**Product**
A tracked, corded robot that cleans private pools: floor, walls and waterline. We supply it to one large pool-equipment manufacturer, which reopens the price every year.

**Goals**
- Draw 16 m³/h of water through a 100 µm filter and hold 4 litres of dirt.
- Clean a path at least 200 mm wide, at 9 m/min or more.
- Sink by itself, steer itself, and climb a wall to the waterline.
- The owner empties the filter and renews the scrubbing surfaces without tools.

**Size and handling**
- At most 420 mm wide, 470 mm long and 350 mm high, to fit the storage trolley.
- At most 9.5 kg dry, without cable.
- Lifted out by one hand while full of water: 150 N.
- People will haul it in by its cable: 150 N.

**Supply and cable (existing)**
- The poolside box gives 30 V DC, 150 W (5 A), and holds the mains side and the stop key.
- Floating cable, 15 m long and 7.5 mm in diameter, with two 1.5 mm² power cores and one data core.

**Environment and safety**
- Chlorinated or salt water, strong sun, pools up to 3 m deep.
- Electrical parts to IP68, leak-tested at 0.34 bar.
- A 12 mm test finger must not reach the pump's moving blades.

**Volume and cost**
- 60,000 a year.
- A middle-priced product. Cost matters in every piece, and more each year: we need few different parts, quick assembly and no hand fitting.
- Processes and suppliers are open.

The designer's answer:

**What the pool and its owner ask**

Three loads count. The owner lifts the robot full of water: 9.5 kg plus 4 litres still in the canister is 13.5 × 9.81 = 132 N, so 150 N is fair if the rest drains as the robot rises. Someone pulls 150 N on the cable. The electrical parts see 0.34 bar. Power is short too. At 5 A the cable's 30 m of 1.5 mm² copper (0.35 Ω) takes 1.7 V, so the motors see about 28 V.

**Packing filter, motors and pump between the tracks**

I put the canister in front, the motors behind it and the pump above the motors. The alternative is a canister on top. The pump's deck lies about 250 mm above the floor. Four litres over the whole 200 × 255 mm opening need 80 mm more, and lid and outlet hood another 56: 386 mm against 350.

In front, a canister of 198 × 116 × 204 mm stands over an inlet 230 mm wide. At 184 mm, with its cover level with the deck and an inlet stack of 58 mm, it would hold only about 3.5 litres. So the cover reaches to 2 mm under the lid, and the stack is 30 mm high. The canister lifts straight out through the lid, so the robot need not be turned over.

**Holding on to a wall**

A jet to the rear would push the robot along but not onto the wall. So the outlet opens away from the tracks, through a mouth of 46 × 34 mm. At 13 m³/h, 3.6 kg/s leave at 2.4 m/s, which gives 8.7 N, or about 8 after the leak to the rear grille.

With a friction of 0.5 that carries 4 N of weight under water, plus whatever the suction at the inlet adds. Two foam floats of 0.28 litre each lift 4.9 N together, after their own weight. They sit high in the flanks, so that the robot rights itself as it sinks. The estimates of its weight in water run from 2 to 7 N, so the floats must be trimmed in a tank.

**Torque for tracks and brushes**

Each side has one gearmotor, so the robot steers by the difference between its tracks. Four brush halves take their turn from the wheels' ring gears, which saves brush motors and their seals.

I allow 0.3 N·m for each brush. Two a side, geared 3:1, ask 1.8 N·m at the wheels. A 1.2 N·m gearmotor straight on the axle could not even turn them. An 18-tooth pinion in a 54-tooth ring gives 3.3 N·m after losses. The remaining 1.5 N·m pulls 25 N a side, since one turn moves the track 0.378 m. At the rated 28 rpm that is 10.6 m/min, and about 10 at the 28 V that arrive. The brushes turn three times as fast as the wheels, so their tips move at about twice track speed and scrub.

At the 5 N·m peak the teeth carry 5 / 0.054 = 93 N. Each pinion's sleeve runs in the chassis under its teeth, so little of this force reaches the motor's shaft and its seal.

**Tracks without a tensioner**

The TPU track is stretched on by 1.3 %, about 45 N in each run. At peak torque it pulls 83 N, and the slack run still keeps 45 − 42 = 3 N. That is little, though it saves a tensioner on each side: TPU creeps, and a tenth off the 45 N leaves the run slack. Its lasting tension must be measured before release, and the track moulded shorter, the peak torque cut or a tensioner added. A rib in a groove of the wheels guides the track.

Each wheel runs on an acetal bush over a moulded stub. Track and weight load it with about 100 N, 38 mm from the wall; at peak torque the gears add 100 N, 7 mm from the wall. The hollow 24 mm stub then sees about 5 MPa, low for PP-GF30.

**One dry box**

Separate cans for three motors and a board would need a cover seal and wet connectors for each. One PP-GF30 housing holds them all, with one gasket, one O-ring on the pump's nose, one cable socket, four lip seals and six sealing screws. The fast pump shaft gets two seals, with grease between.

The 3 mm gasket cord lies in a groove 2.4 mm deep and is squeezed by a fifth. At 0.34 bar the cover lifts with 750 N, or 47 N on each of 16 screws. The pump motor's screws end in blind holes, and its aluminium nose stands in the water to cool it.

The current limits are 3 A for the pump and 0.95 A for each track. With 0.06 A for electronics that makes 4.96 A. A jammed impeller would go on drawing current, so the controller switches the pump off when its Hall sensors show no turning for one second. The headers for supply, pump phases and pump sensors all differ from the gearmotors' and from each other. The two gearmotor headers are alike, but neither lead reaches the other's.

**The water's way, and fingers**

An axial impeller of 70 mm suits much flow at little pressure. Twenty radial vanes guard its inlet; the gaps between them narrow inward to under 11 mm. Bars in the deck guard its outlet, with gaps under 10 mm.

A rubber flap on the canister's inlet keeps the dirt in when the pump stops. Another under the chassis opens when the robot is lifted, and lets it drain. Small holes in canister, deck and lid let the air out as it sinks.

**Lid, handle and cable**

The lid is clear PC, so a missing canister shows. A sprung latch starts to move at about 4 N (21 N × 7.5 / 40 mm), and the lid swings 100°.

The handle's bar is a channel closed from below by a grip. Its two upright walls, 3.6 mm thick and about 30 high over a span of 190, see 150 × 190 / 4 / 1080 = 7 MPa. The cable turns back inside a holder on three chassis bosses, which takes most of the pull. It then snakes through a toothed clamp, so the plug is spared.

**Tools for 60,000 a year**

At this volume the plastic pieces are injection moulded:
- PP-GF30 for the structure and wheels
- ASA for the skin, because of the sun
- acetal for pinions, bushes and brush supports
- PP for the canister, TPU for the tracks and TPE for the brushes

Walls lean by 0.6° or so, and slides are spent only where a side needs them, as on the wheel stubs. Flaps and filter cloth are cut with steel-rule dies; gasket and inlet seal are pressed in rubber. For the yearly price talks, one wheel serves four places, one brush four and one pinion six. Motors, shaft seals, connectors and A4 screws are bought.

**Building and mending**

The motor block is closed and leak-tested first, then lowered into the chassis and screwed down. Cable, cowl, brushes and floats follow. The body comes over them as one unit, screwed from below. Wheels and tracks, rim, deck, canister and lid finish it.

The owner unbuttons the brush mats in place. Four screws lift the deck off the impeller. To change the cable, the whole body must come off; I accept that for a smooth skin.

**Check against the brief**

- Size: met; 378 wide, 423 over the brushes and 309 high on fitted tracks.
- Mass: 8.5 kg estimated; to be weighed.
- Flow: missed on the estimate, 13 to 14 m³/h. The impeller asks more torque than 3 A give, so the current limit works all the time. To be tested. The impeller's pitch and the outlet mouth must be worked out anew for 16 m³/h within 3 A; a wider mouth may cost thrust against the wall.
- Dirt volume: met, but narrowly. Inside, 191 × 109 × 202 mm less the rounded corners makes 4.17 litres. The inlet stack and its flap take 0.17, and the cover's raised top adds 0.02 after its finger well: 4.02 litres. A basket moulded 0.6 mm narrow would fall short, so its tolerance must be set to suit.
- Filter: 100 µm cloth, but the 3 mm air hole in the canister's top lets a little water past it, dirt and all; the hole must get cloth of its own, then be tested.
- Path: met, 230 mm at the mouth.
- Speed: met, about 10 m/min at rated load and 28 V.
- Steering: met in layout, with a motor for each track; finding its way is to be tested.
- Sinking and climbing: to be tested; they hang on the floats.
- Lift and cable pull, 150 N each: low stress in the handle's bar; its screws and the cable holder are still to be worked out, and both pulls to be tested.
- IP68 and 0.34 bar, which covers the 0.29 bar at 3 m: to be tested on each block.
- Test finger: met; every way to the blades narrows to under 11 mm.
- Supply: 4.96 A with all limits at their nominal values, only 0.04 A inside the box's 5 A. Limits 1 % high already exceed it, so they must be set lower by their tolerance, which is to be tested.
- Chlorine, salt and sun: materials chosen for them, except that chlorine attacks acetal: pinions, bushes and brush supports must last in pool water or change material. The PC lid needs a UV-stabilised grade; the anodised nose and the nitrile shaft seals need a test in pool and salt water.
- Service without tools: met for filter and brushes.
- Cost: not costed. With 94 screws a robot, quick assembly isn't shown; its time and the piece prices must be worked out.

The model that follows still has the old impeller and outlet mouth. They hold up its release, since the flow falls short with them.

design.py (build123d, millimetres) builds the pieces and their assembly, and ends with product, the parts list, where each made piece names the folder of its shop programs. Its other words: bodies: what moves as one, the first standing still; joins: how the copies of a body hold; joints: a tree, each at 0 in the pose drawn; after: joints that move first; holds_by: the pair that keeps a setting, or hand, or load; stops: copies that meet at the end of a range; couples: gears, screws, belts and cables; rolls: how it runs on the floor; springs: their two ends; cables: drawn only; order: each copy with the way it comes from, and how far; show: about six seconds of the product at work; comes_out: pulls right out; along: threaded on before the wire is fixed; in_place: wound, tied or threaded where it sits; limbs: a latch, tab or flap that bends as part of its piece; yearly: how many are made in a year; spec: the ratings, loads, sizes and flows of such a product; drives: what moves each axis; tools: tool points with their payload. Part 1 of 3:

FILE: design.py
import functools
import math

from build123d import *


DRAFT = 0.6  # degrees, on every wall along a pull
LEAN = math.tan(math.radians(DRAFT))
WALL = 2.8
FAR = 400  # beyond the product

# Thread-forming screws: pilot, clearance hole, boss, and room for the head
BIG_PILOT, BIG_CLEAR, BIG_BOSS, BIG_HEAD = 3.4, 4.6, 9, 9.4
SMALL_PILOT, SMALL_CLEAR, SMALL_BOSS = 2.3, 3.3, 6.5

# Running gear. Along a wheel's axis, sizes count outward from WHEEL_X.
AXLE_Y, AXLE_Z, WHEEL_X = 140, 63, 131
TRACK_FROM, TRACK_WIDTH = 17, 41
BELT_INSIDE, BELT_OUTSIDE, CLEAT_TOP = 57, 61, AXLE_Z
BELT_TOOTH_HEIGHT, BELT_TOOTH_WIDTH = 4.4, 29
GUIDE_WIDTH, GUIDE_HEIGHT = 4, 4  # an endless rib in the track, which runs in a groove of each wheel
BELT_STRETCH = 2  # on the radius, over each wheel: 1.3 %, about 45 N a run; the track is drawn as moulded
SPROCKET_TEETH, TEETH_IN_RUN = 40, 30
FLANGE_RADIUS, FLANGE_WIDTH, RIM_WIDTH, WHEEL_RIBS = 59.5, 16.3, 56, 20
HUB_FACE, HUB_CAP_RADIUS, HUB_CAP_TOP, HOOK_CATCH = 48, 35, 58, 38
STUB_DIAMETER, STUB_END, BUSH_DIAMETER, BUSH_FLOOR = 24, 39, 28.6, 2.5
KEY_WIDTH, KEY_DEPTH = 4, 4  # two notches in each stub keep its bush from turning
MODULE, WHEEL_TEETH, PINION_TEETH, BACKLASH = 2, 54, 18, 0.3
GEAR_RATIO = WHEEL_TEETH / PINION_TEETH
GEAR_CENTRES = MODULE * (WHEEL_TEETH - PINION_TEETH) / 2
GEAR_DEPTH, PINION_WIDTH, SLEEVE_DIAMETER, SLEEVE_START = 13.5, 12.5, 15, -18
SHAFT_DIAMETER, SHAFT_SQUARE, SHAFT_END, SLEEVE_FLOOR = 10, 8, -5.5, 2.5
BEARING_BORE, BEARING_END = 14.9, 9.8  # the pinions' bearings in the chassis reach in under their teeth
DRIVE_Y = AXLE_Y - GEAR_CENTRES
BRUSH_RADIUS, BRUSH_Z = 44, 40  # with the axles lifted by the tracks' stretch, the blades bend by 2 on the floor
BRUSH_Y = AXLE_Y + math.sqrt(GEAR_CENTRES**2 - (AXLE_Z - BRUSH_Z) ** 2)
BRUSH_FROM, BRUSH_TO, BRUSH_HUB, CORE_DIAMETER = 3.5, 123.5, 46, 41
BRUSH_STRETCH = 0.45  # on the radius, over the core
BLADE_ROWS, BLADE_PERIOD, BLADE_LENGTH, BLADE_STAGGER = 18, 52, 34, 5
SEAM_ANGLE = 52  # the mat's seam has no blades
BLADE_PITCH = (360 - SEAM_ANGLE) / (BLADE_ROWS - 1)
MAT_TABS, TAB_REACH, SEAM_GAP, STUD_DIAMETER, STUD_HEAD = 4, 4.5, 1.2, 3.4, 6
MAT_PEG, MAT_PEG_PITCH = 3, 50
SUPPORT_THICK, JOURNAL_DIAMETER, SUPPORT_SCREW_Y = 4, 10.6, 112
PANEL_FACE_X = 187.5
PANEL_POSTS, PANEL_SEAT_X, PANEL_SPIGOT = [(y, z) for y in (-38, 38) for z in (-28, 28)], 160, 6  # about the panel's middle
PANEL_HOOK_Y, PANEL_HOOK, PANEL_BARB = 62, (2.4, 12), 0.8

# Chassis
CHASSIS_X, CHASSIS_Y, CHASSIS_BACK = 130.5, 124.5, 150
FLOOR_Z, FLOOR_TOP, FENDER_Z, FENDER_TOP = 20, 23, 135.5, 138.5
HOOD_RADIUS, HOOD_LIP_Y, CHEEK_RADIUS, CENTRE_PEG = BRUSH_RADIUS + 1, -183.5, 55.5, (0, 16)
HOOD_TOP, TUB_Y = BRUSH_Z + HOOD_RADIUS + 3, BRUSH_Y - HOOD_RADIUS
MOUTH_WIDTH, MOUTH_GAP, MOUTH_Y, DUCT_WIDTH, DUCT_TOP = 230, 24, -78, 156, 54
LIP_GROOVE, LIP_FOOT, LIP_TOP = (-0.7, 1.1), 5, 61  # the inlet seal's groove, out from the duct's inside; its depth; the top of the lip
PLATE_Z, PLATE_SIZE, PLATE_SCREWS = 11, (248, 208), [(x, y) for x in (-100, 100) for y in (-40, 66)]
DRAIN_Y, DRAIN_OUTLET_Y, DRAIN_PEGS, PEG_DIAMETER = 48, 72, [(x, 32) for x in (-70, 0, 70)], 4  # the outlets lie behind the open flap's tip
SHELL_SCREWS = [(x, y) for x in (-158, 158) for y in (-72, 0, 72)]  # a driver reaches them between wheels and posts
FLOAT_X, FLOAT_Y, FLOAT_LENGTH, FLOAT_PEG_PITCH = 136, 14, 128, 80
FLOAT_FOOT, FLOAT_SECTIONS = (-13, 14), [(5, -27, 16), (29, -26.5, 13), (66, -25.5, -4.5)]  # height, inner and outer face, from the pegs
SADDLE_X = 110.5  # two saddles take the motor block by its seal bosses, in line with the pinions' bearings

# The skin, as rings: height on the centre line, tilt, half width at the front and the back corner,
# front, back, corner radius at the front and the back, bow of the front, the sides and the back
HEM = (78, 0, 190, 182, -200, 193, 74, 62, 27, 7, 18)  # its front stays behind the tracks', so that they meet a wall first
CREASE = (153, 2, 166, 159, -187, 176, 60, 52, 26, 6, 14)
LEDGE = (158, 2, 165, 158, -186.3, 175, 59, 51, 26, 6, 14)
BAND = (220, 11, 139, 126, -173, 154, 52, 45, 20, 2.5, 10)
SEAM = (232.5, 10, 132, 121, -167, 149, 50, 43, 19, 2.5, 10)
LID_WAIST = (251, 7.5, 119, 111, -155, 140, 48, 40, 16, 2.5, 9)
LID_CROWN = (275, 4.5, 94, 86, -134, 118, 44, 33, 11, 2.5, 8)
LID_TOP, LID_TOP_Y, LID_TOP_RADIUS, LID_SHOULDER = 279, 100, 1250, 12
SKIN_WALL = 3  # measured level, across the leaning walls
HEM_LINE = [(118, 81), (132, 101), (148, 122), (164, 134)]  # half width and height of the skirt's lower edge
BACK_HEM = [(116, 96), (127, 113)]
CLEAT_ROOM = 2  # under the skirt's corners, round the cleats of a stretched track
HANDLE_SEAM_Y, BAR_DEPTH = -84, 27
HANDLE_WALL = 3.6
BUMPER = [(0, 2.4), (0.15, 4.1), (0.3, 5.7), (0.45, 6.8), (0.6, 6.1), (0.73, 3), (0.86, 0.6), (1, 0)]  # share of the band's height, and swell
BUMPER_FULL, BUMPER_END = 88, 122
RECESS_X, RECESS_Y, SCOOP_Z, SCOOP_X, SCOOP_BLEND = 95, -133, 107, 88, 4
WELL_X, WELL_FRONT, WELL_BACK = 102, -126.5, 135
TRIM_X, TRIM_Z, TRIM_LEAN, TRIM_THICK = 147.5, 180, 25, 2.2  # the pocket's floor
TRIM_CORNERS = [(-112, 160, 9), (118, 165, 9), (116, 230, 5), (-108, 184, 10)]
TRIM_HOOKS, TRIM_HOOK, TRIM_BARB, TRIM_NICHE = [(-58, 175), (88, 178), (88, 204)], (1.6, 5), 0.6, 7
TRIM_CATCH = -TRIM_NICHE - 0.8 * SKIN_WALL - 0.1  # behind the niche's wall
BADGE_X, BADGE_Z, BADGE_BACK, BADGE_DEPTH = 53, 91, -180, 0.7
GRILLE_SIZE, GRILLE_Z, GRILLE_SCREW_X, GRILLE_SEAT_Y, GRILLE_CELL = (176, 52), 205, 78, 157, 11
WING_SCREWS = [(s * x, y) for s in (-1, 1) for x, y in ((111, -145), (126, -112))]
GRIP_X, GRIP_SCREWS = 95, [(x, -170) for x in (-45, 45)]
RIM_SCREWS = [(s * x, y) for s in (-1, 1) for x, y in ((117, -62), (113, 84))]

# Lid, latch and outlet
HINGE_X, HINGE_Y, HINGE_Z, HINGE_RADIUS, LID_OPENS = 48, 158, 263.5, 5, 100
LEAF, LEAF_PITCH, TAIL = 4.4, 4.8, 17  # ears and knuckles in turn, and the knuckles' tails
PIN_DIAMETER, PIN_SEAT, HINGE_PIN_LENGTH, LATCH_PIN_LENGTH = 4, 4.1, 36, 85  # no pin is pressed into plastic
HINGE_WIDTH, CLIP_GROOVE, CLIP_THICK = 6 * LEAF_PITCH + LEAF, 3.2, 0.6  # E-clip DIN 6799 3.2
VISOR_Z, COVER_X, COVER_BACK, TROUGH_Z = 231, 43, -115, 231.5
TAB_X, TAB_Y, TAB_BOTTOM, TAB_THICK = 39.5, -135, 196, 2.5
BAY_X, BAY_Y, LID_BAY_Y, BAY_WALL = 48.6, -111.8, -114.2, 2.6  # the walled room behind the latch
LATCH_Y, LATCH_Z, LATCH_SWING = -129, 244, 15
SPRING_Z, SPRING_SEAT_Y, SPRING_DIAMETER, SPRING_WIRE, FREE = 236.5, -121, 8, 1, 15.6  # 21 N fitted, 4 N at the tab
COVER_SCREWS = [(x, -122.5) for x in (-24, 24)]
PUMP_Y, OUTLET_RADIUS, OUTLET_BACK, CAP_TOP, CAP_FLANGE, CAP_CORNER = 66, 31, 95, 308, (110, 90), 26
JET_SIZE, JET_Y = (46, 34), 76  # the hood opens upward behind its crest: the jet presses the tracks down with about 8 N
PLINTH_WIDTH, PLINTH_HEIGHT = 6, 1.8
CROWN_VENTS, VENT_DIAMETER = [(x, 104) for x in (-15, 15)], 5  # at the top of the lid's inside, through the cap's flange
BLEED_HOLES, BLEED_DIAMETER = [(x, -71) for x in (-95, 95)], 3
CAP_SCREWS = [(x, y) for x in (-48, 48) for y in (40, 92)]
CAP_SEAT_Z = 270
DECK = (246, 5)  # height on the centre line and tilt of the black top under the lid
GILL_X, GILL_Y, GILL_PITCH, GILL_SIZE = 90, 54, 14, (13, 3)

# Cable entry
RELIEF_X, RELIEF_Y, RELIEF_DIAMETER, RELIEF_BOTTOM, RELIEF_TOP = -121.5, -181, 19.5, 114, 167
CABLE_DIAMETER, CABLE_X, CABLE_Z, CABLE_VEER = 7.5, -109.5, 93.5, 25
HOLDER_SCREWS, HOLDER_THICK = [(-102, -169), (-122.5, -158), (-99, -154)], 3.5
HOLDER_SEAT_Z, APRON_Y = RELIEF_BOTTOM - HOLDER_THICK, -178.5
RELIEF_BORE, RELIEF_NECK, RELIEF_COLLAR = 7.2, 11, 13.8  # the collar buttons in under the holder's roof, and the cable locks it there
CLAMP_Y, CLAMP_PITCH, CLAMP_THICK, CLAMP_TOOTH_PITCH, CLAMP_BITE = -137, 18, 4, 8, 1.2  # the cable snakes between five teeth
CLAMP_SEAT_Z = CABLE_Z + CABLE_DIAMETER / 2

# Motor block and pump
BLOCK_X, BLOCK_FRONT, BLOCK_BACK, BLOCK_WALL = 101.5, 28, 118.5, 3  # inside, at the floor
BLOCK_BOTTOM, BLOCK_SPLIT, BLOCK_FLANGE, FLANGE_THICK = 34, 135, 15, 4.4
BLOCK_TOP = BLOCK_SPLIT + BLOCK_WALL
BLOCK_MOUNTS = [(x, y) for x in (-116, 116) for y in (36, 82)]
BLOCK_SCREWS = [(x, y) for x in (-100, -50, 0, 50, 100) for y in (17, 129.5)] + [(x, y) for x in (-112.5, 112.5) for y in (26.5, 71, 120)]
GASKET_CORD, GASKET_OFFSET, GROOVE_WIDTH, GROOVE_DEPTH = 3, 5, 3.8, 2.4
SEAL_DIAMETER, PUMP_SEAL_DIAMETER, SEAL_WIDTH = 19, 16, 7  # DIN 3760 shaft seals 10 x 19 x 7 and 8 x 16 x 7, 0.2 larger over their rubber
SEAL_BOSS, PILOT_DIAMETER, PILOT_LENGTH = 24, 14, 3.5  # the gearbox's pilot and the seal have their seats on one core pin
GEARBOX_DIAMETER, GEARBOX_OFFSET, GEARBOX_CIRCLE, GEARMOTOR_LENGTH, GEARMOTOR_X = 37, 7, 31, 74, 101.4
PUMP_MOTOR_DIAMETER, PUMP_MOTOR_LENGTH, PUMP_HOLE_PITCH, PUMP_FLANGE_THICK = 57, 75, 47.14, 5  # NEMA 23 flange
PUMP_SHAFT, PUMP_FLAT = 8, 3
NOSE_DIAMETER, NOSE_LENGTH, COLLAR_HEIGHT = 38, 18, 10  # the motor's nose stands through the cover in the water, and cools it
RING_BORE, RING_CORD, RING_Z = 34, 2.5, 5.5  # O-ring on the nose
SOCKET_AT = (-85, 52)
BOARD_SIZE, BOARD_RADIUS, BOARD_Y, BOARD_Z, BOARD_THICK = (190, 46), 2, 53, 44, 1.6
BOARD_HOLES = [(x, y) for x in (-90, 0, 90) for y in (-18, 18)]
HEADERS = {"supply": (-80, -6), "right": (-44, -17.5), "left": (44, -17.5), "phases": (85, 0), "halls": (66, 17.5)}  # keyed sockets on the board
IMPELLER_DIAMETER, IMPELLER_Z, IMPELLER_HEIGHT, IMPELLER_BLADES, IMPELLER_PITCH = 70, 159, 19, 3, 48
COWL_X, COWL_FRONT, COWL_Z, COWL_FOOT, COWL_POST_TOP = 70, 19, 182, 150, 220
COWL_BACK, COWL_SLOT = 128.5, 6
COWL_SCREWS = [(x, y) for x in (-52, 52) for y in (38, 94)]
DECK_SCREWS = [(x, y) for x in (-58, 58) for y in (66, 118)]

BASKET_SIZE, BASKET_Y, BASKET_RADIUS, BASKET_BOTTOM, BASKET_TOP, BASKET_WALL, BASKET_DRAFT = (198, 116), -48, 18, 42, 246, 2.2, 0.7
CHIMNEY_TOP, FLAP_PEGS = 72, [(x, MOUTH_Y - 12) for x in (-56, 0, 56)]
CHIMNEY_PLAY, FLARE, FLARE_HEIGHT = 3.3, 4, 7  # out from the duct's inside; the flare finds the spigot from as far off as the well allows
MESH_BOTTOM, END_MESH, SIDE_MESH, MESH_THICK = 55, (158, 142), (80, 128), 0.5
CATCH_Z, CATCH_WINDOW, CATCH_DEPTH = 229, (21, 18), 1.5
SKIRT_DEPTH, COVER_KEY_X, COVER_KEY = 7, 30, (3, 4.5)
GRIP_WELL, GRIP_WELL_Z, GRIP_LEG_X, GRIP_Y = (104, 56), 232, 42, BASKET_Y + 3
CANISTER_TOP = (267, 6.5)  # height on the centre line and tilt of its cover, which stays 2 under the lid


# ---------------------------------------------------------------- sketches and features


def outline(*corners):
    """A face through corners (u, v), or (u, v, radius) where the corner is rounded."""
    marks = []
    for before, corner, after in zip(corners[-1:] + corners[:-1], corners, corners[1:] + corners[:1]):
        at = Vector(corner[:2])
        if len(corner) == 2:
            marks.append([at])
            continue
        a, b = (Vector(before[:2]) - at).normalized(), (Vector(after[:2]) - at).normalized()
        half = math.radians(a.get_angle(b)) / 2
        leg, bulge = corner[2] / math.tan(half), corner[2] / math.sin(half) - corner[2]
        marks.append([at + a * leg, at + (a + b).normalized() * bulge, at + b * leg])
    edges = []
    for mark, following in zip(marks, marks[1:] + marks[:1]):
        if len(mark) == 3:
            edges.append(Edge.make_three_point_arc(*mark))
        edges.append(Edge.make_line(mark[-1], following[0]))
    face = Face(Wire(edges))
    return face if face.normal_at().Z > 0 else -face


def mirrored(*corners):
    """The corners of a symmetric outline, from those of its right half."""
    return [*corners, *((-c[0], *c[1:]) for c in reversed(corners))]


def oblong(width, length, radius=0):
    return outline(*((u * width / 2, v * length / 2, radius)[: 3 if radius else 2] for u, v in ((1, -1), (1, 1), (-1, 1), (-1, -1))))


def lofted(*faces, ruled=True):
    return Solid.make_loft([f.outer_wire() for f in faces], ruled)


class Post(BasePartObject):
    """A round boss or hole along z: diameter d at its root, drafted toward its tip."""

    def __init__(self, d, root, tip, draft=DRAFT, mode=Mode.ADD):
        top = d / 2 - abs(tip - root) * math.tan(math.radians(draft))
        section = Plane.XZ * outline((0, root), (d / 2, root), (top, tip), (0, tip))
        super().__init__(Solid.revolve(section, 360, Axis.Z), mode=mode)


class Pilot(BasePartObject):
    """A blind hole along z for a thread-forming screw: a lead-in, so many diameters straight for the thread."""

    def __init__(self, d, mouth, bottom, straight=2.8, mode=Mode.SUBTRACT):
        depth, way = abs(bottom - mouth), math.copysign(1, bottom - mouth)
        wall = [(0, 0), (d / 2 + 0.3, 0), (d / 2, 0.3), (d / 2, min(depth, straight * d))]
        if depth > straight * d:
            wall.append((d / 2 - (depth - straight * d) * 1.1 * LEAN, depth))
        super().__init__(turned(*((r, mouth + way * z) for r, z in [*wall, (0, depth)])), mode=mode)


class Pad(BasePartObject):
    """A block or pocket along z with rounded corners: its size at the root, drafted toward its tip."""

    def __init__(self, width, length, radius, root, tip, draft=DRAFT, mode=Mode.ADD):
        less = abs(tip - root) * math.tan(math.radians(draft))
        top = oblong(width - 2 * less, length - 2 * less, radius and max(radius - less, 0.3))
        super().__init__(lofted(Pos(0, 0, root) * oblong(width, length, radius), Pos(0, 0, tip) * top), mode=mode)


class Rib(BasePartObject):
    """A plate in the xz plane through corners (x, z): thick at the height root, drafted away from it."""

    def __init__(self, corners, thick, root, rotation=(0, 0, 0), mode=Mode.ADD):
        face = Plane.XZ * outline(*corners)
        low, high = face.bounding_box().min.Z - 1, face.bounding_box().max.Z + 1
        heights = [low, root, high] if low + 2 < root < high - 2 else [low, high]
        wedge = Plane.YZ * outline(*mirrored(*((thick / 2 - abs(z - root) * LEAN, z) for z in heights)))
        plate = Solid.extrude(Pos(0, -thick, 0) * face, (0, 2 * thick, 0)) & Solid.extrude(Pos(-FAR, 0, 0) * wedge, (2 * FAR, 0, 0))
        super().__init__(plate, rotation=rotation, mode=mode)


def turned(*corners):
    """A solid of revolution about z through corners (radius, z)."""
    return Solid.revolve(Plane.XZ * outline(*corners), 360, Axis.Z)


def across(corners, x0=-FAR, x1=FAR):
    """A prism along x through corners (y, z)."""
    return Solid.extrude(Plane.YZ.offset(x0) * outline(*corners), (x1 - x0, 0, 0))


def along(corners, y0=-FAR, y1=FAR):
    """A prism along y through corners (x, z)."""
    return Solid.extrude(Plane.XZ.offset(-y0) * outline(*corners), (0, y1 - y0, 0))


def brick(x0, x1, y0, y1, z0, z1):
    return Solid.make_box(x1 - x0, y1 - y0, z1 - z0, Plane((x0, y0, z0)))


def ball(radius, y, top):
    """A sphere on the centre plane whose highest point is at y, top."""
    return Pos(0, y, top - radius) * Rot(0, 90, 0) * Solid.make_sphere(radius)


def level(row, y):
    """The height of a ring's plane at y."""
    return row[0] + y * math.tan(math.radians(row[1]))


def above(row, lift=0):
    return across([(-FAR, level(row, -FAR) + lift), (FAR, level(row, FAR) + lift), (FAR, FAR), (-FAR, FAR)])


def below(row, lift=0):
    return across([(-FAR, -FAR), (FAR, -FAR), (FAR, level(row, FAR) + lift), (-FAR, level(row, -FAR) + lift)])


def sideways(side, y, z, x=0, turn=0):
    """The frame of a piece on an axis along x: its z points outward on that side."""
    return Plane((side * x, y, z), (0, 1, 0), (side, 0, 0)).location * Rot(0, 0, turn)


def rearward(x, y, z):
    """The frame of a piece on an axis along y: its z points to the back."""
    return Plane((x, y, z), (1, 0, 0), (0, 1, 0)).location


def flat_shaft(diameter, flat):
    """The section of a shaft with one flat, which faces +x."""
    half = math.sqrt(diameter**2 / 4 - flat**2)
    return Face(Wire([Edge.make_three_point_arc((flat, half), (-diameter / 2, 0), (flat, -half)), Edge.make_line((flat, -half), (flat, half))]))


def square_shaft(play=0):
    """The section of a drive shaft with four flats, grown by so much all round."""
    r, flat = SHAFT_DIAMETER / 2 + play, SHAFT_SQUARE / 2 + play
    half = math.sqrt(r**2 - flat**2)
    quarter = [Edge.make_line((flat, -half), (flat, half)), Edge.make_three_point_arc((flat, half), (r / math.sqrt(2), r / math.sqrt(2)), (half, flat))]
    return Face(Wire([edge.rotate(Axis.Z, 90 * k) for k in range(4) for edge in quarter]))


def gear(teeth, root, tip, thick):
    """Involute teeth, 20 degrees; thick is the tooth on the pitch circle. One tooth points along +x."""
    pitch = MODULE * teeth / 2
    base = pitch * math.cos(math.radians(20))
    involute = lambda r: math.tan(a := math.acos(min(base / r, 1))) - a
    start = max(base, root)
    edges = []
    for k in range(teeth):
        spot = lambda r, side, k=k: Vector(r, 0).rotate(Axis.Z, 360 * k / teeth + side * math.degrees(thick / 2 / pitch + involute(pitch) - involute(r)))
        for side in (-1, 1):
            edges.append(Edge.make_three_point_arc(*(spot(r, side) for r in (start, (start + tip) / 2, tip))))
            if root < base:
                edges.append(Edge.make_line(spot(root, side), spot(base, side)))
        edges += [Edge.make_line(spot(tip, -1), spot(tip, 1)), Edge.make_line(spot(root, 1), spot(root, -1, k + 1))]
    return Face(Wire(edges))


# ---------------------------------------------------------------- the skin, from which the covers are cut


def ring(row, inset=0, drop=0):
    """One section of the skin: four bowed sides with rounded corners, in a tilted plane."""
    z, tilt, front_x, back_x, front, back, front_radius, back_radius, front_bow, side_bow, back_bow = row
    stretch = 1 / math.cos(math.radians(tilt))
    front, back = front * stretch, back * stretch
    corners = [(-front_x, front + front_bow), (front_x, front + front_bow), (back_x, back - back_bow), (-back_x, back - back_bow)]
    waist = ((front_x + back_x) / 2 + side_bow, (front + front_bow + back - back_bow) / 2)
    middles = [(0, front), waist, (0, back), (-waist[0], waist[1])]
    pull = lambda x, y, both: (x - inset * math.copysign(bool(x), x), y - inset * math.copysign(both, y))
    corners, middles = [pull(*c, 1) for c in corners], [pull(*m, not m[0]) for m in middles]
    face = Face(Wire([Edge.make_three_point_arc(corners[k], middles[k], corners[(k + 1) % 4]) for k in range(4)]))
    face = face.fillet_2d(front_radius - inset, [v for v in face.vertices() if v.Y < 0])
    face = face.fillet_2d(back_radius - inset, [v for v in face.vertices() if v.Y > 0])
    return Pos(0, 0, z - drop) * Rot(tilt, 0, 0) * face


@functools.cache
def skin(inset=0):
    """Skirt and band, up to the lower seam."""
    return lofted(*(ring(row, inset) for row in (HEM, CREASE, LEDGE, BAND)))


@functools.cache
def lid_skin(depth=0):
    """The lid's outside, or a face that lies depth under it."""
    foot = tuple(a - 0.25 * (b - a) + 0.03 * (c - 2 * b + a) for a, b, c in zip(SEAM, LID_WAIST, LID_CROWN))
    sides = lofted(*(ring(row, 0.8 * depth, 0.6 * depth) for row in (foot, SEAM, LID_WAIST, LID_CROWN)), ruled=False)
    dome = (sides & ball(LID_TOP_RADIUS, LID_TOP_Y, LID_TOP - depth)).solid()
    return dome.fillet(LID_SHOULDER - depth, dome.faces().filter_by(GeomType.SPHERE)[0].edges())


@functools.cache
def handle_skin(inset=0):
    """The front of the band, which swells into a bumper."""
    def points(row):
        edges = ring(row, inset).edges()
        spots = [e.position_at(k / count) for e in edges for count in [12 if e.length > 120 else 6] for k in range(count + 1)]
        spots = sorted(spots, key=lambda p: math.atan2(p.X, -p.Y))
        spots = [p for p, q in zip(spots, spots[1:]) if (p - q).length > 0.01]
        middle = min(range(len(spots)), key=lambda k: abs(math.atan2(spots[k].X, -spots[k].Y)))
        return spots[middle - 17 : middle + 18]

    def section(spots, swell):
        fade = lambda x: (1 + math.cos(math.pi * min(max((abs(x) - BUMPER_FULL) / (BUMPER_END - BUMPER_FULL), 0), 1))) / 2
        spots = [p + Vector(0, -1, -math.tan(math.radians(tilt(spots)))) * swell * fade(p.X) for p in spots]
        return Wire([Edge.make_spline(spots, parameters=steps), Edge.make_line(spots[-1], spots[0])])

    tilt = lambda spots: math.degrees(math.atan2(spots[0].Z - spots[17].Z, spots[0].Y - spots[17].Y))
    crease, ledge, band = points(CREASE), points(LEDGE), points(BAND)
    steps = [sum((b - a).length for a, b in zip(ledge[:k], ledge[1 : k + 1])) for k in range(len(ledge))]
    wires = [section([a + (b - a) * share for a, b in zip(ledge, band)], swell) for share, swell in BUMPER]
    foot = section(crease, BUMPER[0][1] - 0.6)
    faces = [*Shell.make_loft([foot, wires[0]], True).faces(), *Shell.make_loft(wires).faces()]
    return Solid(Shell([*faces, Face(foot), Face(wires[-1])]))


def handle_zone(grow=0):
    """All above the crease and before the seam in the band."""
    seam = HANDLE_SEAM_Y + 0.8 * grow
    return across([(-FAR, level(CREASE, -FAR) - grow), (seam, level(CREASE, seam) - grow), (seam + 2, 280), (-FAR, 280)])


def under_hem():
    """All under the skirt's lower edge, with the corner that is cut away for the cable entry."""
    right = [*HEM_LINE, (FAR, HEM_LINE[-1][1])]
    left = [(-x, z) for x, z in reversed(right)]
    entry = [(-139, 114), (-137, 143.5, 3), (-114, 143.5), (-113, 116), (-77, right[0][1], 12)]
    front = along([(-FAR, -FAR), *left[:-2], *entry, (*right[0], 12), *right[1:], (FAR, -FAR)], -FAR, -150)
    back = along([(-FAR, -FAR), *left[:-2], *reversed(mirrored(*reversed(BACK_HEM))), *right[2:], (FAR, -FAR)], -150, FAR)
    return front + back


def scoop(grow=0):
    """The trough in the fascia that lets the fingers round the handle."""
    def section(y, z):
        return Plane.XZ.offset(-y) * outline(*mirrored((79 + grow * 0.85, z - grow, 24 + grow), (SCOOP_X + 3 + grow, 160)))

    with BuildPart() as room:
        add(lofted(section(-215, SCOOP_Z - 2), section(-120, SCOOP_Z + 9)))
        with Locations((0, RECESS_Y - 101)):
            Pad(2 * (SCOOP_X + 2 + grow), 200 + 2 * grow, 12 + grow, 160, 90, mode=Mode.INTERSECT)
    return room.part


def recess(grow=0):
    """The room behind the handle, which widens upward."""
    def section(z, x, y):
        return Pos(0, 0, z) * outline(*mirrored((x + grow, -FAR), (x + grow, y + grow, 12 + grow)))

    return lofted(section(140, SCOOP_X + 1, RECESS_Y - 1), section(215, RECESS_X + 0.5, RECESS_Y))


@functools.cache
def behind_bar(grow=0):
    """The room that the handle's bar leaves behind it; its top is chamfered toward the bar's crest."""
    rings = [ring(CREASE, BAR_DEPTH - grow, 5), ring(BAND, 12 - grow, 10 + grow / 2), ring(BAND, 1.5 - grow, grow - 1.5), ring(BAND, 1 - grow, -9)]
    return lofted(*rings)


def well(grow=0, root=FENDER_TOP, tip=280):
    """The opening for the canister and the deck."""
    with BuildPart() as room:
        with Locations((0, (WELL_FRONT + WELL_BACK) / 2)):
            Pad(2 * (WELL_X + grow), WELL_BACK - WELL_FRONT + 2 * grow, 18 + grow, root, tip, -DRAFT)
    return room.part


def shell_well():
    """The shell's opening: its flanges reach on under the latch's bay and up to the deck."""
    return well(2.5) & brick(-FAR, FAR, BAY_Y + BAY_WALL, WELL_BACK - 0.7, 0, FAR)


def latch_bay(back, root, tip):
    """Three walls that keep the pump's suction off the back of the latch."""
    with BuildPart() as walls:
        with Locations((0, back - 20)):
            Pad(2 * (BAY_X + BAY_WALL), 40 + 2 * BAY_WALL, 1.5 + BAY_WALL, root, tip)
            Pad(2 * BAY_X, 40, 1.5, root, tip, -DRAFT, mode=Mode.SUBTRACT)
        add(brick(-FAR, FAR, -FAR, RECESS_Y + 1, 0, FAR), mode=Mode.SUBTRACT)
    return walls.part


def trim_x(z, out=0):
    """Where the floor of a trim's pocket lies at that height."""
    return TRIM_X + out - (z - TRIM_Z) * math.tan(math.radians(TRIM_LEAN))


def trim_face(out=0, front=0, back=0, down=0, up=0):
    """The trim's outline on the +x side, out from the pocket's floor and grown by so much each way."""
    grown = zip(TRIM_CORNERS, ((-front, -down), (back, -down), (back, up), (-front, up)))
    slant = math.cos(math.radians(TRIM_LEAN))
    plane = Plane((trim_x(0, out), 0, 0), (0, 1, 0), (1, 0, math.tan(math.radians(TRIM_LEAN))))
    return plane * outline(*((y + dy, (z + dz) / slant, max(r + down, 1)) for (y, z, r), (dy, dz) in grown))


@functools.cache
def trim_pockets(grow=0):
    """Bevelled pockets for both trims, with a niche for each hook; the upper bevel stands upright."""
    depth = 11
    rise = depth / math.tan(math.radians(TRIM_LEAN - 1.5))
    pocket = lofted(trim_face(-grow, grow, grow, grow, 0), trim_face(depth - grow, grow + 13, grow + 4, grow + 2, rise))
    for y, z in TRIM_HOOKS:
        seat = trim_x(z) - TRIM_NICHE - grow * 0.8
        niche = across(mirrored((4.2 + grow * 0.8, z - 4.2 - grow * 0.8, 3.9 + grow * 0.8), (5 + grow * 0.8, z + 30)), 0, 200)
        pocket += Pos(0, y, 0) * niche & along([(seat + 20 * LEAN, z - 20), (200, z - 20), (200, z + 40), (seat - 40 * LEAN, z + 40)])
    return [pocket, pocket.mirror(Plane.YZ)]


def trim_hook_places(side=1):
    """On the pocket's floor, with z outward and x toward the trim's nearer end."""
    return [sideways(side, y, z, trim_x(z), 180 * (y < 0)) for y, z in TRIM_HOOKS]


def trim_windows(side=1, reach=0):
    """Where the hooks pass through the niches; each has room to spring toward the trim's middle."""
    thick, width = TRIM_HOOK
    return [place * brick(-thick / 2 - TRIM_BARB - 0.4, thick / 2 + 0.05, -width / 2 - 0.3, width / 2 + 0.3, -TRIM_NICHE - 4, reach) for place in trim_hook_places(side)]


def relief_notch(grow=0):
    """Room for the cable holder in the front corner."""
    return Pos(RELIEF_X, RELIEF_Y) * turned((0, 105), (13.1 + grow, 105), (14.3 + grow, 180 + 2 * grow), (0, 180 + 2 * grow))


@functools.cache
def shell_form(depth=0):
    """The shell's outside, or a face that lies depth under it."""
    with BuildPart() as form:
        add(skin(depth))
        if depth:
            add(above(BAND, -depth), mode=Mode.SUBTRACT)
        add(handle_zone(depth), mode=Mode.SUBTRACT)
        add(trim_pockets(depth), mode=Mode.SUBTRACT)
        add(scoop(depth), mode=Mode.SUBTRACT)
        if not depth:
            fillet([e for e in form.edges(Select.NEW) if e.center().Y < -165 and e.center().Z < level(CREASE, e.center().Y) - 3 and e.bounding_box().max.Y < -165], SCOOP_BLEND)
    return form.part


def rim_seat(y):
    """Height of the pads on which the rim is screwed down."""
    return level(BAND, y) + 1.5


def wing_seat(y):
    """Height of the towers on which the handle is screwed down."""
    return level(BAND, y) - 21


def gate_land():
    """The foremost point of the hem, where a narrow upright flat takes the gate."""
    return HEM[4] + 1.2, HEM_LINE[0][1]


def hinge_leaves(*steps):
    """Where plates of both hinges stand: the shell's ears at odd steps from the middle, the lid's knuckles at even ones."""
    return [(side * HINGE_X + step * LEAF_PITCH, 0) for side in (-1, 1) for step in steps]


def grille_windows():
    """Three openings; the mullions between them carry the gussets of the hinges."""
    inner, outer = HINGE_X - 2 * LEAF_PITCH, HINGE_X + 2 * LEAF_PITCH
    section = lambda x, width, y, more: Plane.XZ.offset(-y) * Pos(x, GRILLE_Z + 0.5) * oblong(width + more, 37 + more, 3)
    spans = [(0, 2 * inner - 6), (-HINGE_X, outer - inner - 6), (HINGE_X, outer - inner - 6)]
    return [lofted(section(*span, 145, 0), section(*span, 245, 3)) for span in spans]


STOP_TOP, EAR_FOOT = level(BAND, HINGE_Y - HINGE_RADIUS) - 0.3, GRILLE_Z + GRILLE_SIZE[1] / 2 + 1
STOP_Y = HINGE_Y - (HINGE_Z - level(SEAM, HINGE_Y)) * math.sin(math.radians(LID_OPENS))  # where the open lid's tails bear


def hinge_ears():
    """Eight ears on the back wall, drafted upward and backward, with the lid's stops between them."""
    front, back, top = HINGE_Y - HINGE_RADIUS, HINGE_Y + HINGE_RADIUS, HINGE_Z + HINGE_RADIUS
    root = [(front - 0.1, STOP_TOP), (front - 5, STOP_TOP - 1), (front - 5, EAR_FOOT)]
    plan = lambda z: Pos(0, 0, z) * outline(*mirrored(*((LEAF / 2 - (z - STOP_TOP + y - front) * LEAN, y) for y in (front - 10, back + 5))))
    ear = across([*root, (back - 4, EAR_FOOT + 0.2), (back + 0.25, EAR_FOOT + 8), (back + 0.25, STOP_TOP), (back, top, 4.8), (front + 0.15, top, 4.8)]) & lofted(plan(EAR_FOOT - 2), plan(top + 2))
    with BuildPart() as ears:
        with Locations(*hinge_leaves(-3, -1, 1, 3)):
            add(ear)
        with Locations(*hinge_leaves(0)):
            add(across([*root, (STOP_Y, EAR_FOOT), (STOP_Y, STOP_TOP)], -3 * LEAF_PITCH, 3 * LEAF_PITCH))
        with Locations(sideways(1, HINGE_Y, HINGE_Z)):
            Post(PIN_SEAT, -80, 80, 0, mode=Mode.SUBTRACT)
        add(skin(SKIN_WALL / 2), mode=Mode.SUBTRACT)
    return ears.part


def wheel_arch(side=1, depth=5):
    """Clears a front wheel and, if it is deep, its cheek."""
    return sideways(side, -AXLE_Y, AXLE_Z, WHEEL_X) * turned((0, -depth), (CHEEK_RADIUS + 0.5, -depth), (FLANGE_RADIUS + 0.8, -0.8), (FLANGE_RADIUS + 0.8, 30), (0, 30))


def track_arches():
    """Clear the tracks, as they run when stretched on, under the four corners of the skirt."""
    r, edge, end = CLEAT_TOP + BELT_STRETCH + CLEAT_ROOM, TRACK_FROM - CLEAT_ROOM, TRACK_FROM + TRACK_WIDTH
    return [place * turned((0, edge - 4), (FLANGE_RADIUS, edge - 4), (r, edge), (r, end), (0, end)) for place in on_axles()]


def make_shell():
    with BuildPart() as shell:
        add(shell_form())
        add(shell_form(SKIN_WALL), mode=Mode.SUBTRACT)
        with BuildPart(mode=Mode.PRIVATE) as inside:  # bosses and ribs
            with Locations(*SHELL_SCREWS):
                Post(BIG_BOSS, FENDER_TOP, 190, -DRAFT)
            with Locations((0, 1.3 - CHASSIS_Y)):  # stands on the chassis and shuts the suction room at the front
                Rib(mirrored((180, FENDER_TOP), (180, 150)), 2.4, 150)
            with Locations(*hinge_leaves(-2, 2)):  # gussets under the hinges
                Rib([(WELL_BACK - 0.5, 250), (WELL_BACK - 0.2, 232), (160, COWL_Z + 4.5), (175, COWL_Z + 4.5), (175, 250)], 3, 250, (0, 0, 90))
            for side in (-1, 1):
                with Locations((side * GRILLE_SCREW_X, GRILLE_SEAT_Y + 4)):
                    Pad(10, 8, 0, GRILLE_Z + 16, GRILLE_Z - 5)
            add(shell_form(SKIN_WALL / 2), mode=Mode.INTERSECT)
        add(inside.part)
        add(hinge_ears())
        add(shell_well(), mode=Mode.SUBTRACT)
        with Locations((0, WELL_FRONT - 1, level(CREASE, WELL_FRONT))):  # vents the latch's bay to the open water
            Pad(80, 3.6, 0, 1, -4, 0, mode=Mode.SUBTRACT)
        add(under_hem(), mode=Mode.SUBTRACT)
        add(relief_notch(), mode=Mode.SUBTRACT)
        y, z = gate_land()
        add(across([(-FAR, z - 1), (y - LEAN, z - 1), (y + 9 * LEAN, z + 9), (-FAR, z + 9)]), mode=Mode.SUBTRACT)
        field = along(mirrored((BADGE_X - 2, BADGE_Z, 7), (BADGE_X + 2, 125)), -FAR, BADGE_BACK)
        add(field - (skin(BADGE_DEPTH) - scoop(BADGE_DEPTH)), mode=Mode.SUBTRACT)  # the badge's field, over the scoop's lip
        add([*grille_windows(), wheel_arch(), *track_arches()], mode=Mode.SUBTRACT)
        (y0, z0, _), (y1, z1, _) = TRIM_CORNERS[:2]
        for x, y in SHELL_SCREWS:  # cored up to the trim's pocket
            with Locations((x, y)):
                Pilot(BIG_PILOT, FENDER_TOP, z0 + (z1 - z0) * (y - y0) / (y1 - y0) - 3)
        for x, y in RIM_SCREWS:
            with Locations((x, y, rim_seat(y))):
                Post(BIG_BOSS, -3, -17)
                Post(BIG_BOSS, -3, 0)
                Pilot(BIG_PILOT, 0, -15)
        for x, y in WING_SCREWS:
            with Locations((x, y)):
                Post(BIG_HEAD + 4.8, level(CREASE, y) - 1.5, wing_seat(y))
                Post(BIG_HEAD + 0.4, level(CREASE, y) - 4, wing_seat(y) - 2.8, mode=Mode.SUBTRACT)
                Post(BIG_CLEAR, wing_seat(y), wing_seat(y) - 3, 0, mode=Mode.SUBTRACT)
        add(trim_windows(-1) + trim_windows(1), mode=Mode.SUBTRACT)
        with Locations(*(rearward(side * GRILLE_SCREW_X, GRILLE_SEAT_Y, GRILLE_Z) for side in (-1, 1))):
            Post(SMALL_CLEAR, -1, 12, 0, mode=Mode.SUBTRACT)
    return shell.part


@functools.cache
def handle_form(depth=0):
    """The handle's outside, or a face that lies depth under it."""
    with BuildPart() as form:
        add(handle_skin(depth))
        if depth:
            add(above(BAND, -depth), mode=Mode.SUBTRACT)
            add(relief_notch(0.7 * depth), mode=Mode.SUBTRACT)
        add(behind_bar(depth) & recess(WALL + 0.3 + depth), mode=Mode.SUBTRACT)
        add(trim_pockets(depth), mode=Mode.SUBTRACT)
    return form.part


def behind_seam(gap=0.3):
    return Pos(0, -gap, 0) * across([(HANDLE_SEAM_Y - 0.2, 137), (FAR, 137), (FAR, 280), (HANDLE_SEAM_Y + 2, 280)])


def between_wings():
    """Behind the recess the handle has no wall: the rim's stands there."""
    return along(mirrored((RECESS_X - 7, 140), (RECESS_X - 6, 220)), RECESS_Y - 5, WELL_FRONT)


def grip_seat(y):
    return level(CREASE, y) + 6


def make_handle():
    with BuildPart() as handle:
        add(handle_form())
        add(handle_form(HANDLE_WALL), mode=Mode.SUBTRACT)
        feet = [(x, y, wing_seat(y)) for x, y in WING_SCREWS] + [(x, y, grip_seat(y)) for x, y in GRIP_SCREWS]
        with BuildPart(mode=Mode.PRIVATE) as bosses:
            with Locations(*feet):
                Post(BIG_BOSS - 1, 0, 55, -DRAFT)
            add(handle_form(HANDLE_WALL / 2), mode=Mode.INTERSECT)
        add(bosses.part)
        for x, y, z in feet:
            with Locations((x, y)):
                Pilot(BIG_PILOT, z, level(BAND, y) - (3.8 if abs(x) > RECESS_X else 4.8))
        add(behind_seam(), mode=Mode.SUBTRACT)
        add(well(2.5), mode=Mode.SUBTRACT)
        add(between_wings(), mode=Mode.SUBTRACT)
        add(relief_notch(), mode=Mode.SUBTRACT)
    return handle.part


def make_handle_grip():
    """Closes the bar from below."""
    with BuildPart() as grip:
        add(handle_form(HANDLE_WALL + 0.15))
        add(above(CREASE, WALL), mode=Mode.SUBTRACT)
        add(brick(-GRIP_X, GRIP_X, -FAR, -150, 0, FAR), mode=Mode.INTERSECT)
        for x, y in GRIP_SCREWS:
            with Locations((x, y, grip_seat(y))):
                Post(BIG_HEAD + 4, -4, 0)
                Post(BIG_HEAD, -7, -2.2, mode=Mode.SUBTRACT)
                Post(BIG_CLEAR, 0, -3, 0, mode=Mode.SUBTRACT)
    return grip.part


def make_trim():
    """Snaps into its pocket from outside."""
    (thick, width), catch = TRIM_HOOK, TRIM_CATCH
    face = thick / 2
    with BuildPart() as trim:
        add(Solid.extrude(trim_face(0, -0.3, -0.3, -0.3, -0.3), (TRIM_THICK, 0, 0)))
        with BuildPart(mode=Mode.PRIVATE) as hooks:
            with Locations(*trim_hook_places()):
                barb = [(-face, catch - 3), (0, catch - 3), (face + TRIM_BARB, catch - 0.8), (face + TRIM_BARB, catch), (face, catch)]
                Rib([(-face - 0.3, 3), *barb, (face + 0.15, 3)], width, 3)
            add(Solid.extrude(trim_face(TRIM_THICK / 2), (-20, 0, 0)), mode=Mode.INTERSECT)
        add(hooks.part)
    return trim.part


def make_left_trim():
    return make_trim()


def make_right_trim():
    with BuildPart() as trim:
        add(mirror(make_trim(), Plane.YZ, mode=Mode.PRIVATE))
    return trim.part


def grille_form(depth=0):
    """The grille's bezel, which stands 8 proud of the back wall."""
    width, height = GRILLE_SIZE
    def section(y, less):
        less += depth
        return Plane.XZ.offset(-y) * outline(*mirrored((width / 2 - 4 - less, GRILLE_Z - height / 2 + less, 14 - less), (width / 2 + 3 - less, GRILLE_Z + height / 2 - less, 14 - less)))

    return lofted(section(148, 0.6), section(188, 1.1)) & Pos(0, 8 - depth, 0) * skin()


def make_grille():
    """Honeycomb outlet in the back wall."""
    with BuildPart() as grille:
        add(grille_form())
        add(grille_form(2.2), mode=Mode.SUBTRACT)
        seats = [rearward(side * GRILLE_SCREW_X, GRILLE_SEAT_Y, GRILLE_Z) for side in (-1, 1)]
        with BuildPart(mode=Mode.PRIVATE) as bosses:
            with Locations(*seats):
                Post(SMALL_BOSS, 0, 20, -DRAFT)
            add(grille_form(1.1), mode=Mode.INTERSECT)
        add(bosses.part)
        add(skin(), mode=Mode.SUBTRACT)
        with Locations(*seats):
            Pilot(SMALL_PILOT, 0, 10)
        with BuildSketch(Plane.XZ.offset(-150)):
            with Locations(*(((k - (10 + row % 2) / 2) * GRILLE_CELL, GRILLE_Z + (row - 1.5) * GRILLE_CELL * math.sqrt(3) / 2) for row in range(4) for k in range(11 + row % 2))):
                RegularPolygon(GRILLE_CELL / 2 - 1, 6, major_radius=False, rotation=30)
        extrude(amount=-40, mode=Mode.SUBTRACT)
    return grille.part


@functools.cache
def rim_form(depth=0):
    """The rim's outside, or a face that lies depth under it."""
    with BuildPart() as form:
        add(lofted(ring(BAND, 1 + depth), ring(SEAM, depth)))
        if depth:
            add(above(SEAM, -depth), mode=Mode.SUBTRACT)
    return form.part


def tab_notch():
    return along(mirrored((TAB_X + 0.7, TAB_BOTTOM - 0.8, 9), (TAB_X + 1.4, 260)), TAB_Y - 5, WELL_FRONT + 5)


RIM_BACK = BAND[5] - 2  # an upright flat at the rim's lower edge, which takes the gate


def make_rim():
    with BuildPart() as rim:
        add(rim_form())
        add(rim_form(WALL), mode=Mode.SUBTRACT)
        add((recess(WALL) & behind_bar(-0.3) & above(CREASE, 0.2) & below(BAND, 1)) + (recess(WALL) & rim_form(WALL / 2)))
        add(recess(), mode=Mode.SUBTRACT)
        add(well(0, level(SEAM, WELL_FRONT) - 4), mode=Mode.SUBTRACT)
        add(tab_notch(), mode=Mode.SUBTRACT)
        add(latch_bay(BAY_Y, 214, 146) & above(CREASE, 0.2) & below(SEAM))
        lead_in = [(WELL_FRONT + dy, level(SEAM, WELL_FRONT) + dz) for dy, dz in ((-2, 0.7), (1, -2.3), (1, 0.7))]
        add(across(lead_in, -BAY_X + 0.1, BAY_X - 0.1), mode=Mode.SUBTRACT)  # for the latch's hooks
        foot = level(BAND, RIM_BACK)
        add(across([(RIM_BACK + LEAN, foot - 1), (FAR, foot - 1), (FAR, foot + 9), (RIM_BACK - 9 * LEAN, foot + 9)]), mode=Mode.SUBTRACT)
        seats = [(x, y, rim_seat(y)) for x, y in RIM_SCREWS]
        with BuildPart(mode=Mode.PRIVATE) as wells:
            with Locations(*seats):
                Post(BIG_HEAD + 4, 0, 20, -DRAFT)
            add(below(SEAM, -1), mode=Mode.INTERSECT)
            add(rim_form(0.8), mode=Mode.INTERSECT)
        add(wells.part)
        with Locations(*seats):
            Post(BIG_HEAD, 2.5, 20, -DRAFT, mode=Mode.SUBTRACT)
            Post(BIG_CLEAR, 0, 3, 0, mode=Mode.SUBTRACT)
    return rim.part


def outlet_face(z, grow=0, back=OUTLET_BACK):
    """The outlet's plan: round at the front, square at the back."""
    r = OUTLET_RADIUS + grow
    edges = [Edge.make_three_point_arc((-r, PUMP_Y, z), (0, PUMP_Y - r, z), (r, PUMP_Y, z))]
    spots = [(r, PUMP_Y, z), (r, back, z), (-r, back, z), (-r, PUMP_Y, z)]
    return Face(Wire(edges + [Edge.make_line(a, b) for a, b in zip(spots, spots[1:])]))


def outlet_tube(root, tip, grow=0, draft=DRAFT):
    less = abs(tip - root) * math.tan(math.radians(draft))
    return lofted(outlet_face(root, grow, OUTLET_BACK + 2.4 + grow), outlet_face(tip, grow - less, OUTLET_BACK + 2.4 + grow - less))


def visor_notch(lift=0):
    return along(mirrored((RECESS_X + 1.5, 190), (RECESS_X - 4, VISOR_Z + lift, 15)), -FAR, RECESS_Y - 0.5)


def trough(grow=0):
    """The pocket under the latch cover."""
    with BuildPart() as room:
        with Locations((0, COVER_BACK - 40)):
            Pad(2 * (COVER_X + grow), 80 + 2 * grow, 1 if grow > 0 else 3 + grow, TROUGH_Z - grow, 275, -DRAFT)
    return room.part


def latch_stop_y():
    """The front edge of the trough's floor, which the pressed latch meets."""
    swing = math.radians(LATCH_SWING)
    return LATCH_Y + (TAB_Y + TAB_THICK - LATCH_Y) / math.cos(swing) + (LATCH_Z - TROUGH_Z + 2.5) * math.tan(swing)


def latch_slot():
    """Where the latch hangs through the trough's floor and the wall of the recess."""
    with BuildPart() as room:
        with Locations((0, latch_stop_y() - 30)):
            Pad(2 * COVER_X, 60, 0, TROUGH_Z, 195)
    return room.part

def knuckle_outline():
    """A knuckle of the lid from the side; the underside of its tail lies in the seam's plane, and is the stop."""
    on_seam = lambda dy, lift=0: (HINGE_Y + dy, level(SEAM, HINGE_Y + dy) + lift)
    eye = (HINGE_Y + 1, HINGE_Z - HINGE_RADIUS - 0.4, 5)
    return [on_seam(-28), on_seam(-6), eye, on_seam(7), on_seam(TAIL), (*on_seam(TAIL - 0.4, 4.5), 3), (HINGE_Y + 4, HINGE_Z + 7, 12), (HINGE_Y - 28, HINGE_Z + 11.5)]


def plinth():
    """The bead on the lid's crown in which the cap's flange lies."""
    width, length = CAP_FLANGE
    with BuildPart() as bead:
        with Locations((0, PUMP_Y)):
            Pad(width + 2 * PLINTH_WIDTH + 2, length + 2 * PLINTH_WIDTH + 2, CAP_CORNER + PLINTH_WIDTH + 1, 273, 283, 15)
            Pad(width + 0.6, length + 0.6, CAP_CORNER + 0.3, 273, 283, -DRAFT, mode=Mode.SUBTRACT)
        add(ball(LID_TOP_RADIUS, LID_TOP_Y, LID_TOP + PLINTH_HEIGHT), mode=Mode.INTERSECT)
        add(lid_skin(WALL / 2), mode=Mode.SUBTRACT)
    return bead.part


def make_lid():
    with BuildPart() as lid:
        add(lid_skin())
        add(lid_skin(WALL), mode=Mode.SUBTRACT)
        add(visor_notch(), mode=Mode.SUBTRACT)
        with BuildPart(mode=Mode.PRIVATE) as inside:
            for grow, draft, mode in ((2.2, -DRAFT, Mode.ADD), (0.6, DRAFT, Mode.SUBTRACT)):  # the wall of the recess
                with Locations((0, RECESS_Y - 50)):
                    Pad(2 * (RECESS_X + 1.5 + grow), 100 + 2 * grow, 12 + grow, 200, 275, draft, mode=mode)
            add(latch_bay(LID_BAY_Y, 262, 205))
            add(trough(2.5))
            with Locations(*hinge_leaves(-2, 2)):  # lead the hinges' load into the crown
                Rib([(30, 272), (100, 262.5), (130, 260), (152, 260), (152, 282), (29, 282)], 2.4, 275, (0, 0, 90))
            with Locations((-90, 0), (90, 0)):
                Rib([(17, level(DECK, 17) + 7), (112, level(DECK, 112) + 7), (113, 280), (16, 280)], 1.8, 275, (0, 0, 90))  # behind the canister
            with Locations((-80, -66), (80, -66)):  # pegs that hold the canister down
                Post(7.5, level(CANISTER_TOP, -62) + 0.5, 280, -DRAFT)
                Post(4.2, 235, 265, mode=Mode.SUBTRACT)
            with Locations(*CAP_SCREWS):
                Post(SMALL_BOSS + 4.6, CAP_SEAT_Z - 2.2, 285, -DRAFT)
            add(lid_skin(WALL / 2), mode=Mode.INTERSECT)
        add(inside.part)
        add(plinth())
        add(below(SEAM), mode=Mode.SUBTRACT)
        add(trough(), mode=Mode.SUBTRACT)
        add(latch_slot(), mode=Mode.SUBTRACT)
        with Locations((0, COVER_BACK)):  # backs the spring's seat in the latch cover
            Pad(SPRING_DIAMETER + 6, 2.3, 0, TROUGH_Z - 1, TROUGH_Z + 5)
        add(outlet_tube(270, 285, 0.5, -DRAFT), mode=Mode.SUBTRACT)
        with Locations(*CAP_SCREWS):
            Post(SMALL_BOSS + 0.5, CAP_SEAT_Z, 285, -DRAFT, mode=Mode.SUBTRACT)
            Post(SMALL_CLEAR, CAP_SEAT_Z, 260, 0, mode=Mode.SUBTRACT)
        with Locations(*COVER_SCREWS):
            Post(SMALL_CLEAR, TROUGH_Z, 220, 0, mode=Mode.SUBTRACT)
        for places, d in ((CROWN_VENTS, VENT_DIAMETER), (BLEED_HOLES, BLEED_DIAMETER)):  # let the air out as it sinks
            with Locations(*places):
                Post(d, 250, 285, 0, mode=Mode.SUBTRACT)
        with BuildPart(mode=Mode.PRIVATE) as knuckles:
            with Locations(*hinge_leaves(-2, 0, 2)):
                Rib(knuckle_outline(), LEAF, level(SEAM, HINGE_Y), (0, 0, 90))
            add(lid_skin(WALL / 2), mode=Mode.SUBTRACT)
        add(knuckles.part)
        with Locations(sideways(1, HINGE_Y, HINGE_Z)):
            Post(PIN_DIAMETER + 0.25, -80, 80, 0, mode=Mode.SUBTRACT)
    return lid.part


def hood(depth=0):
    """The dome on the outlet cap, before its mouth is cut; its front leans back."""
    def section(z, shift, less):
        plan = Pos(0, shift) * outlet_face(z, -less - depth, OUTLET_BACK + 2.6 - less - depth - shift)
        return plan.fillet_2d(12 - depth, plan.vertices().sort_by(Axis.Y)[-2:])

    with BuildPart() as form:
        add(lofted(section(272, -1.5, 0), section(CAP_TOP + 4, 16, 1)))
        add(ball(70 - depth, PUMP_Y + 5, CAP_TOP - depth), mode=Mode.INTERSECT)
        fillet(form.faces().filter_by(GeomType.SPHERE)[0].edges(), 8 - depth)
    return form.part


def make_outlet_cap():
    with BuildPart() as cap:
        with Locations((0, PUMP_Y)):
            Pad(*CAP_FLANGE, CAP_CORNER, 276, 285)
        add(ball(LID_TOP_RADIUS, LID_TOP_Y, LID_TOP + 3), mode=Mode.INTERSECT)
        add(hood())
        add(ball(LID_TOP_RADIUS, LID_TOP_Y, LID_TOP), mode=Mode.SUBTRACT)
        add(outlet_tube(279.5, 245) & above(DECK, 3))
        with Locations(*CAP_SCREWS):
            Post(SMALL_BOSS, 279, CAP_SEAT_Z)
            Pilot(SMALL_PILOT, CAP_SEAT_Z, 279)
        add(outlet_tube(245, 278, -2), mode=Mode.SUBTRACT)
        add(hood(2.4) & brick(-50, 50, 0, FAR, 277.5, FAR), mode=Mode.SUBTRACT)
        with Locations((0, JET_Y)):
            Pad(*JET_SIZE, 9, 290, CAP_TOP + 2, 0, mode=Mode.SUBTRACT)
        with Locations(*CROWN_VENTS):
            Post(VENT_DIAMETER, 276, 285, 0, mode=Mode.SUBTRACT)
    return cap.part


def make_latch_cover():
    with BuildPart() as cover:
        add(lid_skin(-0.5))
        add(lid_skin(2), mode=Mode.SUBTRACT)
        with BuildPart(mode=Mode.PRIVATE) as inside:  # ears, bosses and spring pocket
            stop = [(SEAM[4], 266), (SEAM[4], TROUGH_Z), (TAB_Y, TROUGH_Z), (TAB_Y, LATCH_Z - 4)]  # the spring lays the tab's face on these edges, whatever the pin's play
            with Locations((-TAB_X + 1, 0), (TAB_X - 1, 0)):
                Rib([*stop, (LATCH_Y + 2, LATCH_Z - 5), (SPRING_SEAT_Y + 1, TROUGH_Z + 1), (SPRING_SEAT_Y + 1, 266)], 3, 260, (0, 0, 90))
            with Locations(*COVER_SCREWS):
                Post(SMALL_BOSS, TROUGH_Z, 270, -DRAFT)
            with Locations((0, SPRING_SEAT_Y + 0.95)):  # the spring's seat, a wall that ties the ears to the bosses
                Rib(mirrored((TAB_X + 1, TROUGH_Z), (TAB_X + 1.5, 270)), 2.4, 260)
            with Locations(*COVER_SCREWS):
                Pilot(SMALL_PILOT, TROUGH_Z, 258)
            with GridLocations(SPRING_DIAMETER + 3, 0, 2, 1):
                Rib([(SPRING_SEAT_Y - 4.5, TROUGH_Z + 0.3), (COVER_BACK - 1.2, TROUGH_Z + 0.3), (COVER_BACK - 0.7, 270), (SPRING_SEAT_Y - 5, 270)], 2, 260, (0, 0, 90))
            add(lid_skin(0.8), mode=Mode.INTERSECT)
        add(inside.part)
        add(Pos(0, 0, -0.4) * trough(-0.4), mode=Mode.INTERSECT)
        with Locations(sideways(1, LATCH_Y, LATCH_Z)):
            Post(PIN_SEAT, -50, 50, 0, mode=Mode.SUBTRACT)  # the trough's walls keep the pin in
    return cover.part


def hook_top(y):
    return level(SEAM, y) - WALL - 0.4


# The hooks come down on an arc, 2.3 before their place: their ramps reach that far and more behind the flange's edge
HOOK_FRONT, HOOK_BACK, HOOK_X = RECESS_Y + WALL + 0.4, WELL_FRONT + 3.2, 47


def make_latch():
    """Pushed in, it draws both hooks from under the rim's flange."""
    back, top = TAB_Y + TAB_THICK, hook_top(HOOK_FRONT)
    with BuildPart() as latch:
        with BuildSketch(Plane.XZ.offset(-TAB_Y)):
            add(outline(*mirrored((TAB_X, TAB_BOTTOM, 8), (TAB_X, TROUGH_Z + 6), (TAB_X - 3, TROUGH_Z + 8), (TAB_X - 3, LATCH_Z + 7))))
        extrude(amount=-TAB_THICK)
        fillet([e for e in latch.faces().sort_by(Axis.Y)[0].edges() if e.center().Z < TROUGH_Z], 1.5)
        for side in (-1, 1):  # knuckles, arms and hooks
            with Locations(rearward(side * 34.6, LATCH_Y, LATCH_Z)):
                Rib([(7, back - 1 - LATCH_Y), (4.3, 4.5, 4), (-4.3, 4.5, 4), (-5, back - 1 - LATCH_Y)], 3.5, back - 1 - LATCH_Y, (0, 0, 90))
            slab = lambda y, x0, x1, z0, z1: Plane.XZ.offset(-y) * outline((side * x0, z0), (side * x1, z0), (side * x1, z1), (side * x0, z1))
            add(lofted(slab(back, TAB_X - 3.2, TAB_X, top - 5.6, top + 1), slab(HOOK_BACK, TAB_X - 3, TAB_X, top - 5.4, top + 0.8)))
            add(lofted(*(slab(y, TAB_X - 0.1, HOOK_X + more, top - drop, top + more) for y, more, drop in ((HOOK_FRONT, 0, 1), (HOOK_BACK - 0.4, 0.09, 7), (HOOK_BACK, 0.1, 7.1)))))
        with Locations(rearward(0, back, LATCH_Z + 4.5), rearward(0, back, LATCH_Z - 22)):  # ribs against the spring's push
            Rib(mirrored((34.4, -1), (34, 5)), 1.6, -1)
        with Locations(rearward(0, TAB_Y, SPRING_Z + 1)):  # and one in front, under the cover
            Rib(mirrored((35, 1), (24, -7)), 2.2, 1)
        with Locations(rearward(0, back, SPRING_Z)):
            Post(SPRING_DIAMETER - 2 * SPRING_WIRE - 1.4, -1, 4)
        with Locations(sideways(1, LATCH_Y, LATCH_Z)):
            Post(PIN_DIAMETER + 0.25, -50, 50, 0, mode=Mode.SUBTRACT)
    return latch.part


SPRING_LENGTH = SPRING_SEAT_Y - TAB_Y - TAB_THICK


def make_latch_spring():
    with BuildPart() as spring:
        with BuildSketch():
            Circle(SPRING_DIAMETER / 2)
            Circle(SPRING_DIAMETER / 2 - SPRING_WIRE, mode=Mode.SUBTRACT)
        extrude(amount=SPRING_LENGTH)
    return spring.part


# ---------------------------------------------------------------- tracks, wheels and brushes


def bush_radius(z):
    return BUSH_DIAMETER / 2 - (HUB_FACE - z) * LEAN


def hook_slots():
    """Where the hub cap's four hooks pass through the wheel, between its ribs."""
    return PolarLocations(HUB_CAP_RADIUS - 1.4, 4, 45)


SPROCKET_TOP = BELT_INSIDE + BELT_STRETCH
SPROCKET_ROOT, SPROCKET_FROM = SPROCKET_TOP - BELT_TOOTH_HEIGHT - 0.2, TRACK_FROM + GUIDE_WIDTH + 0.5
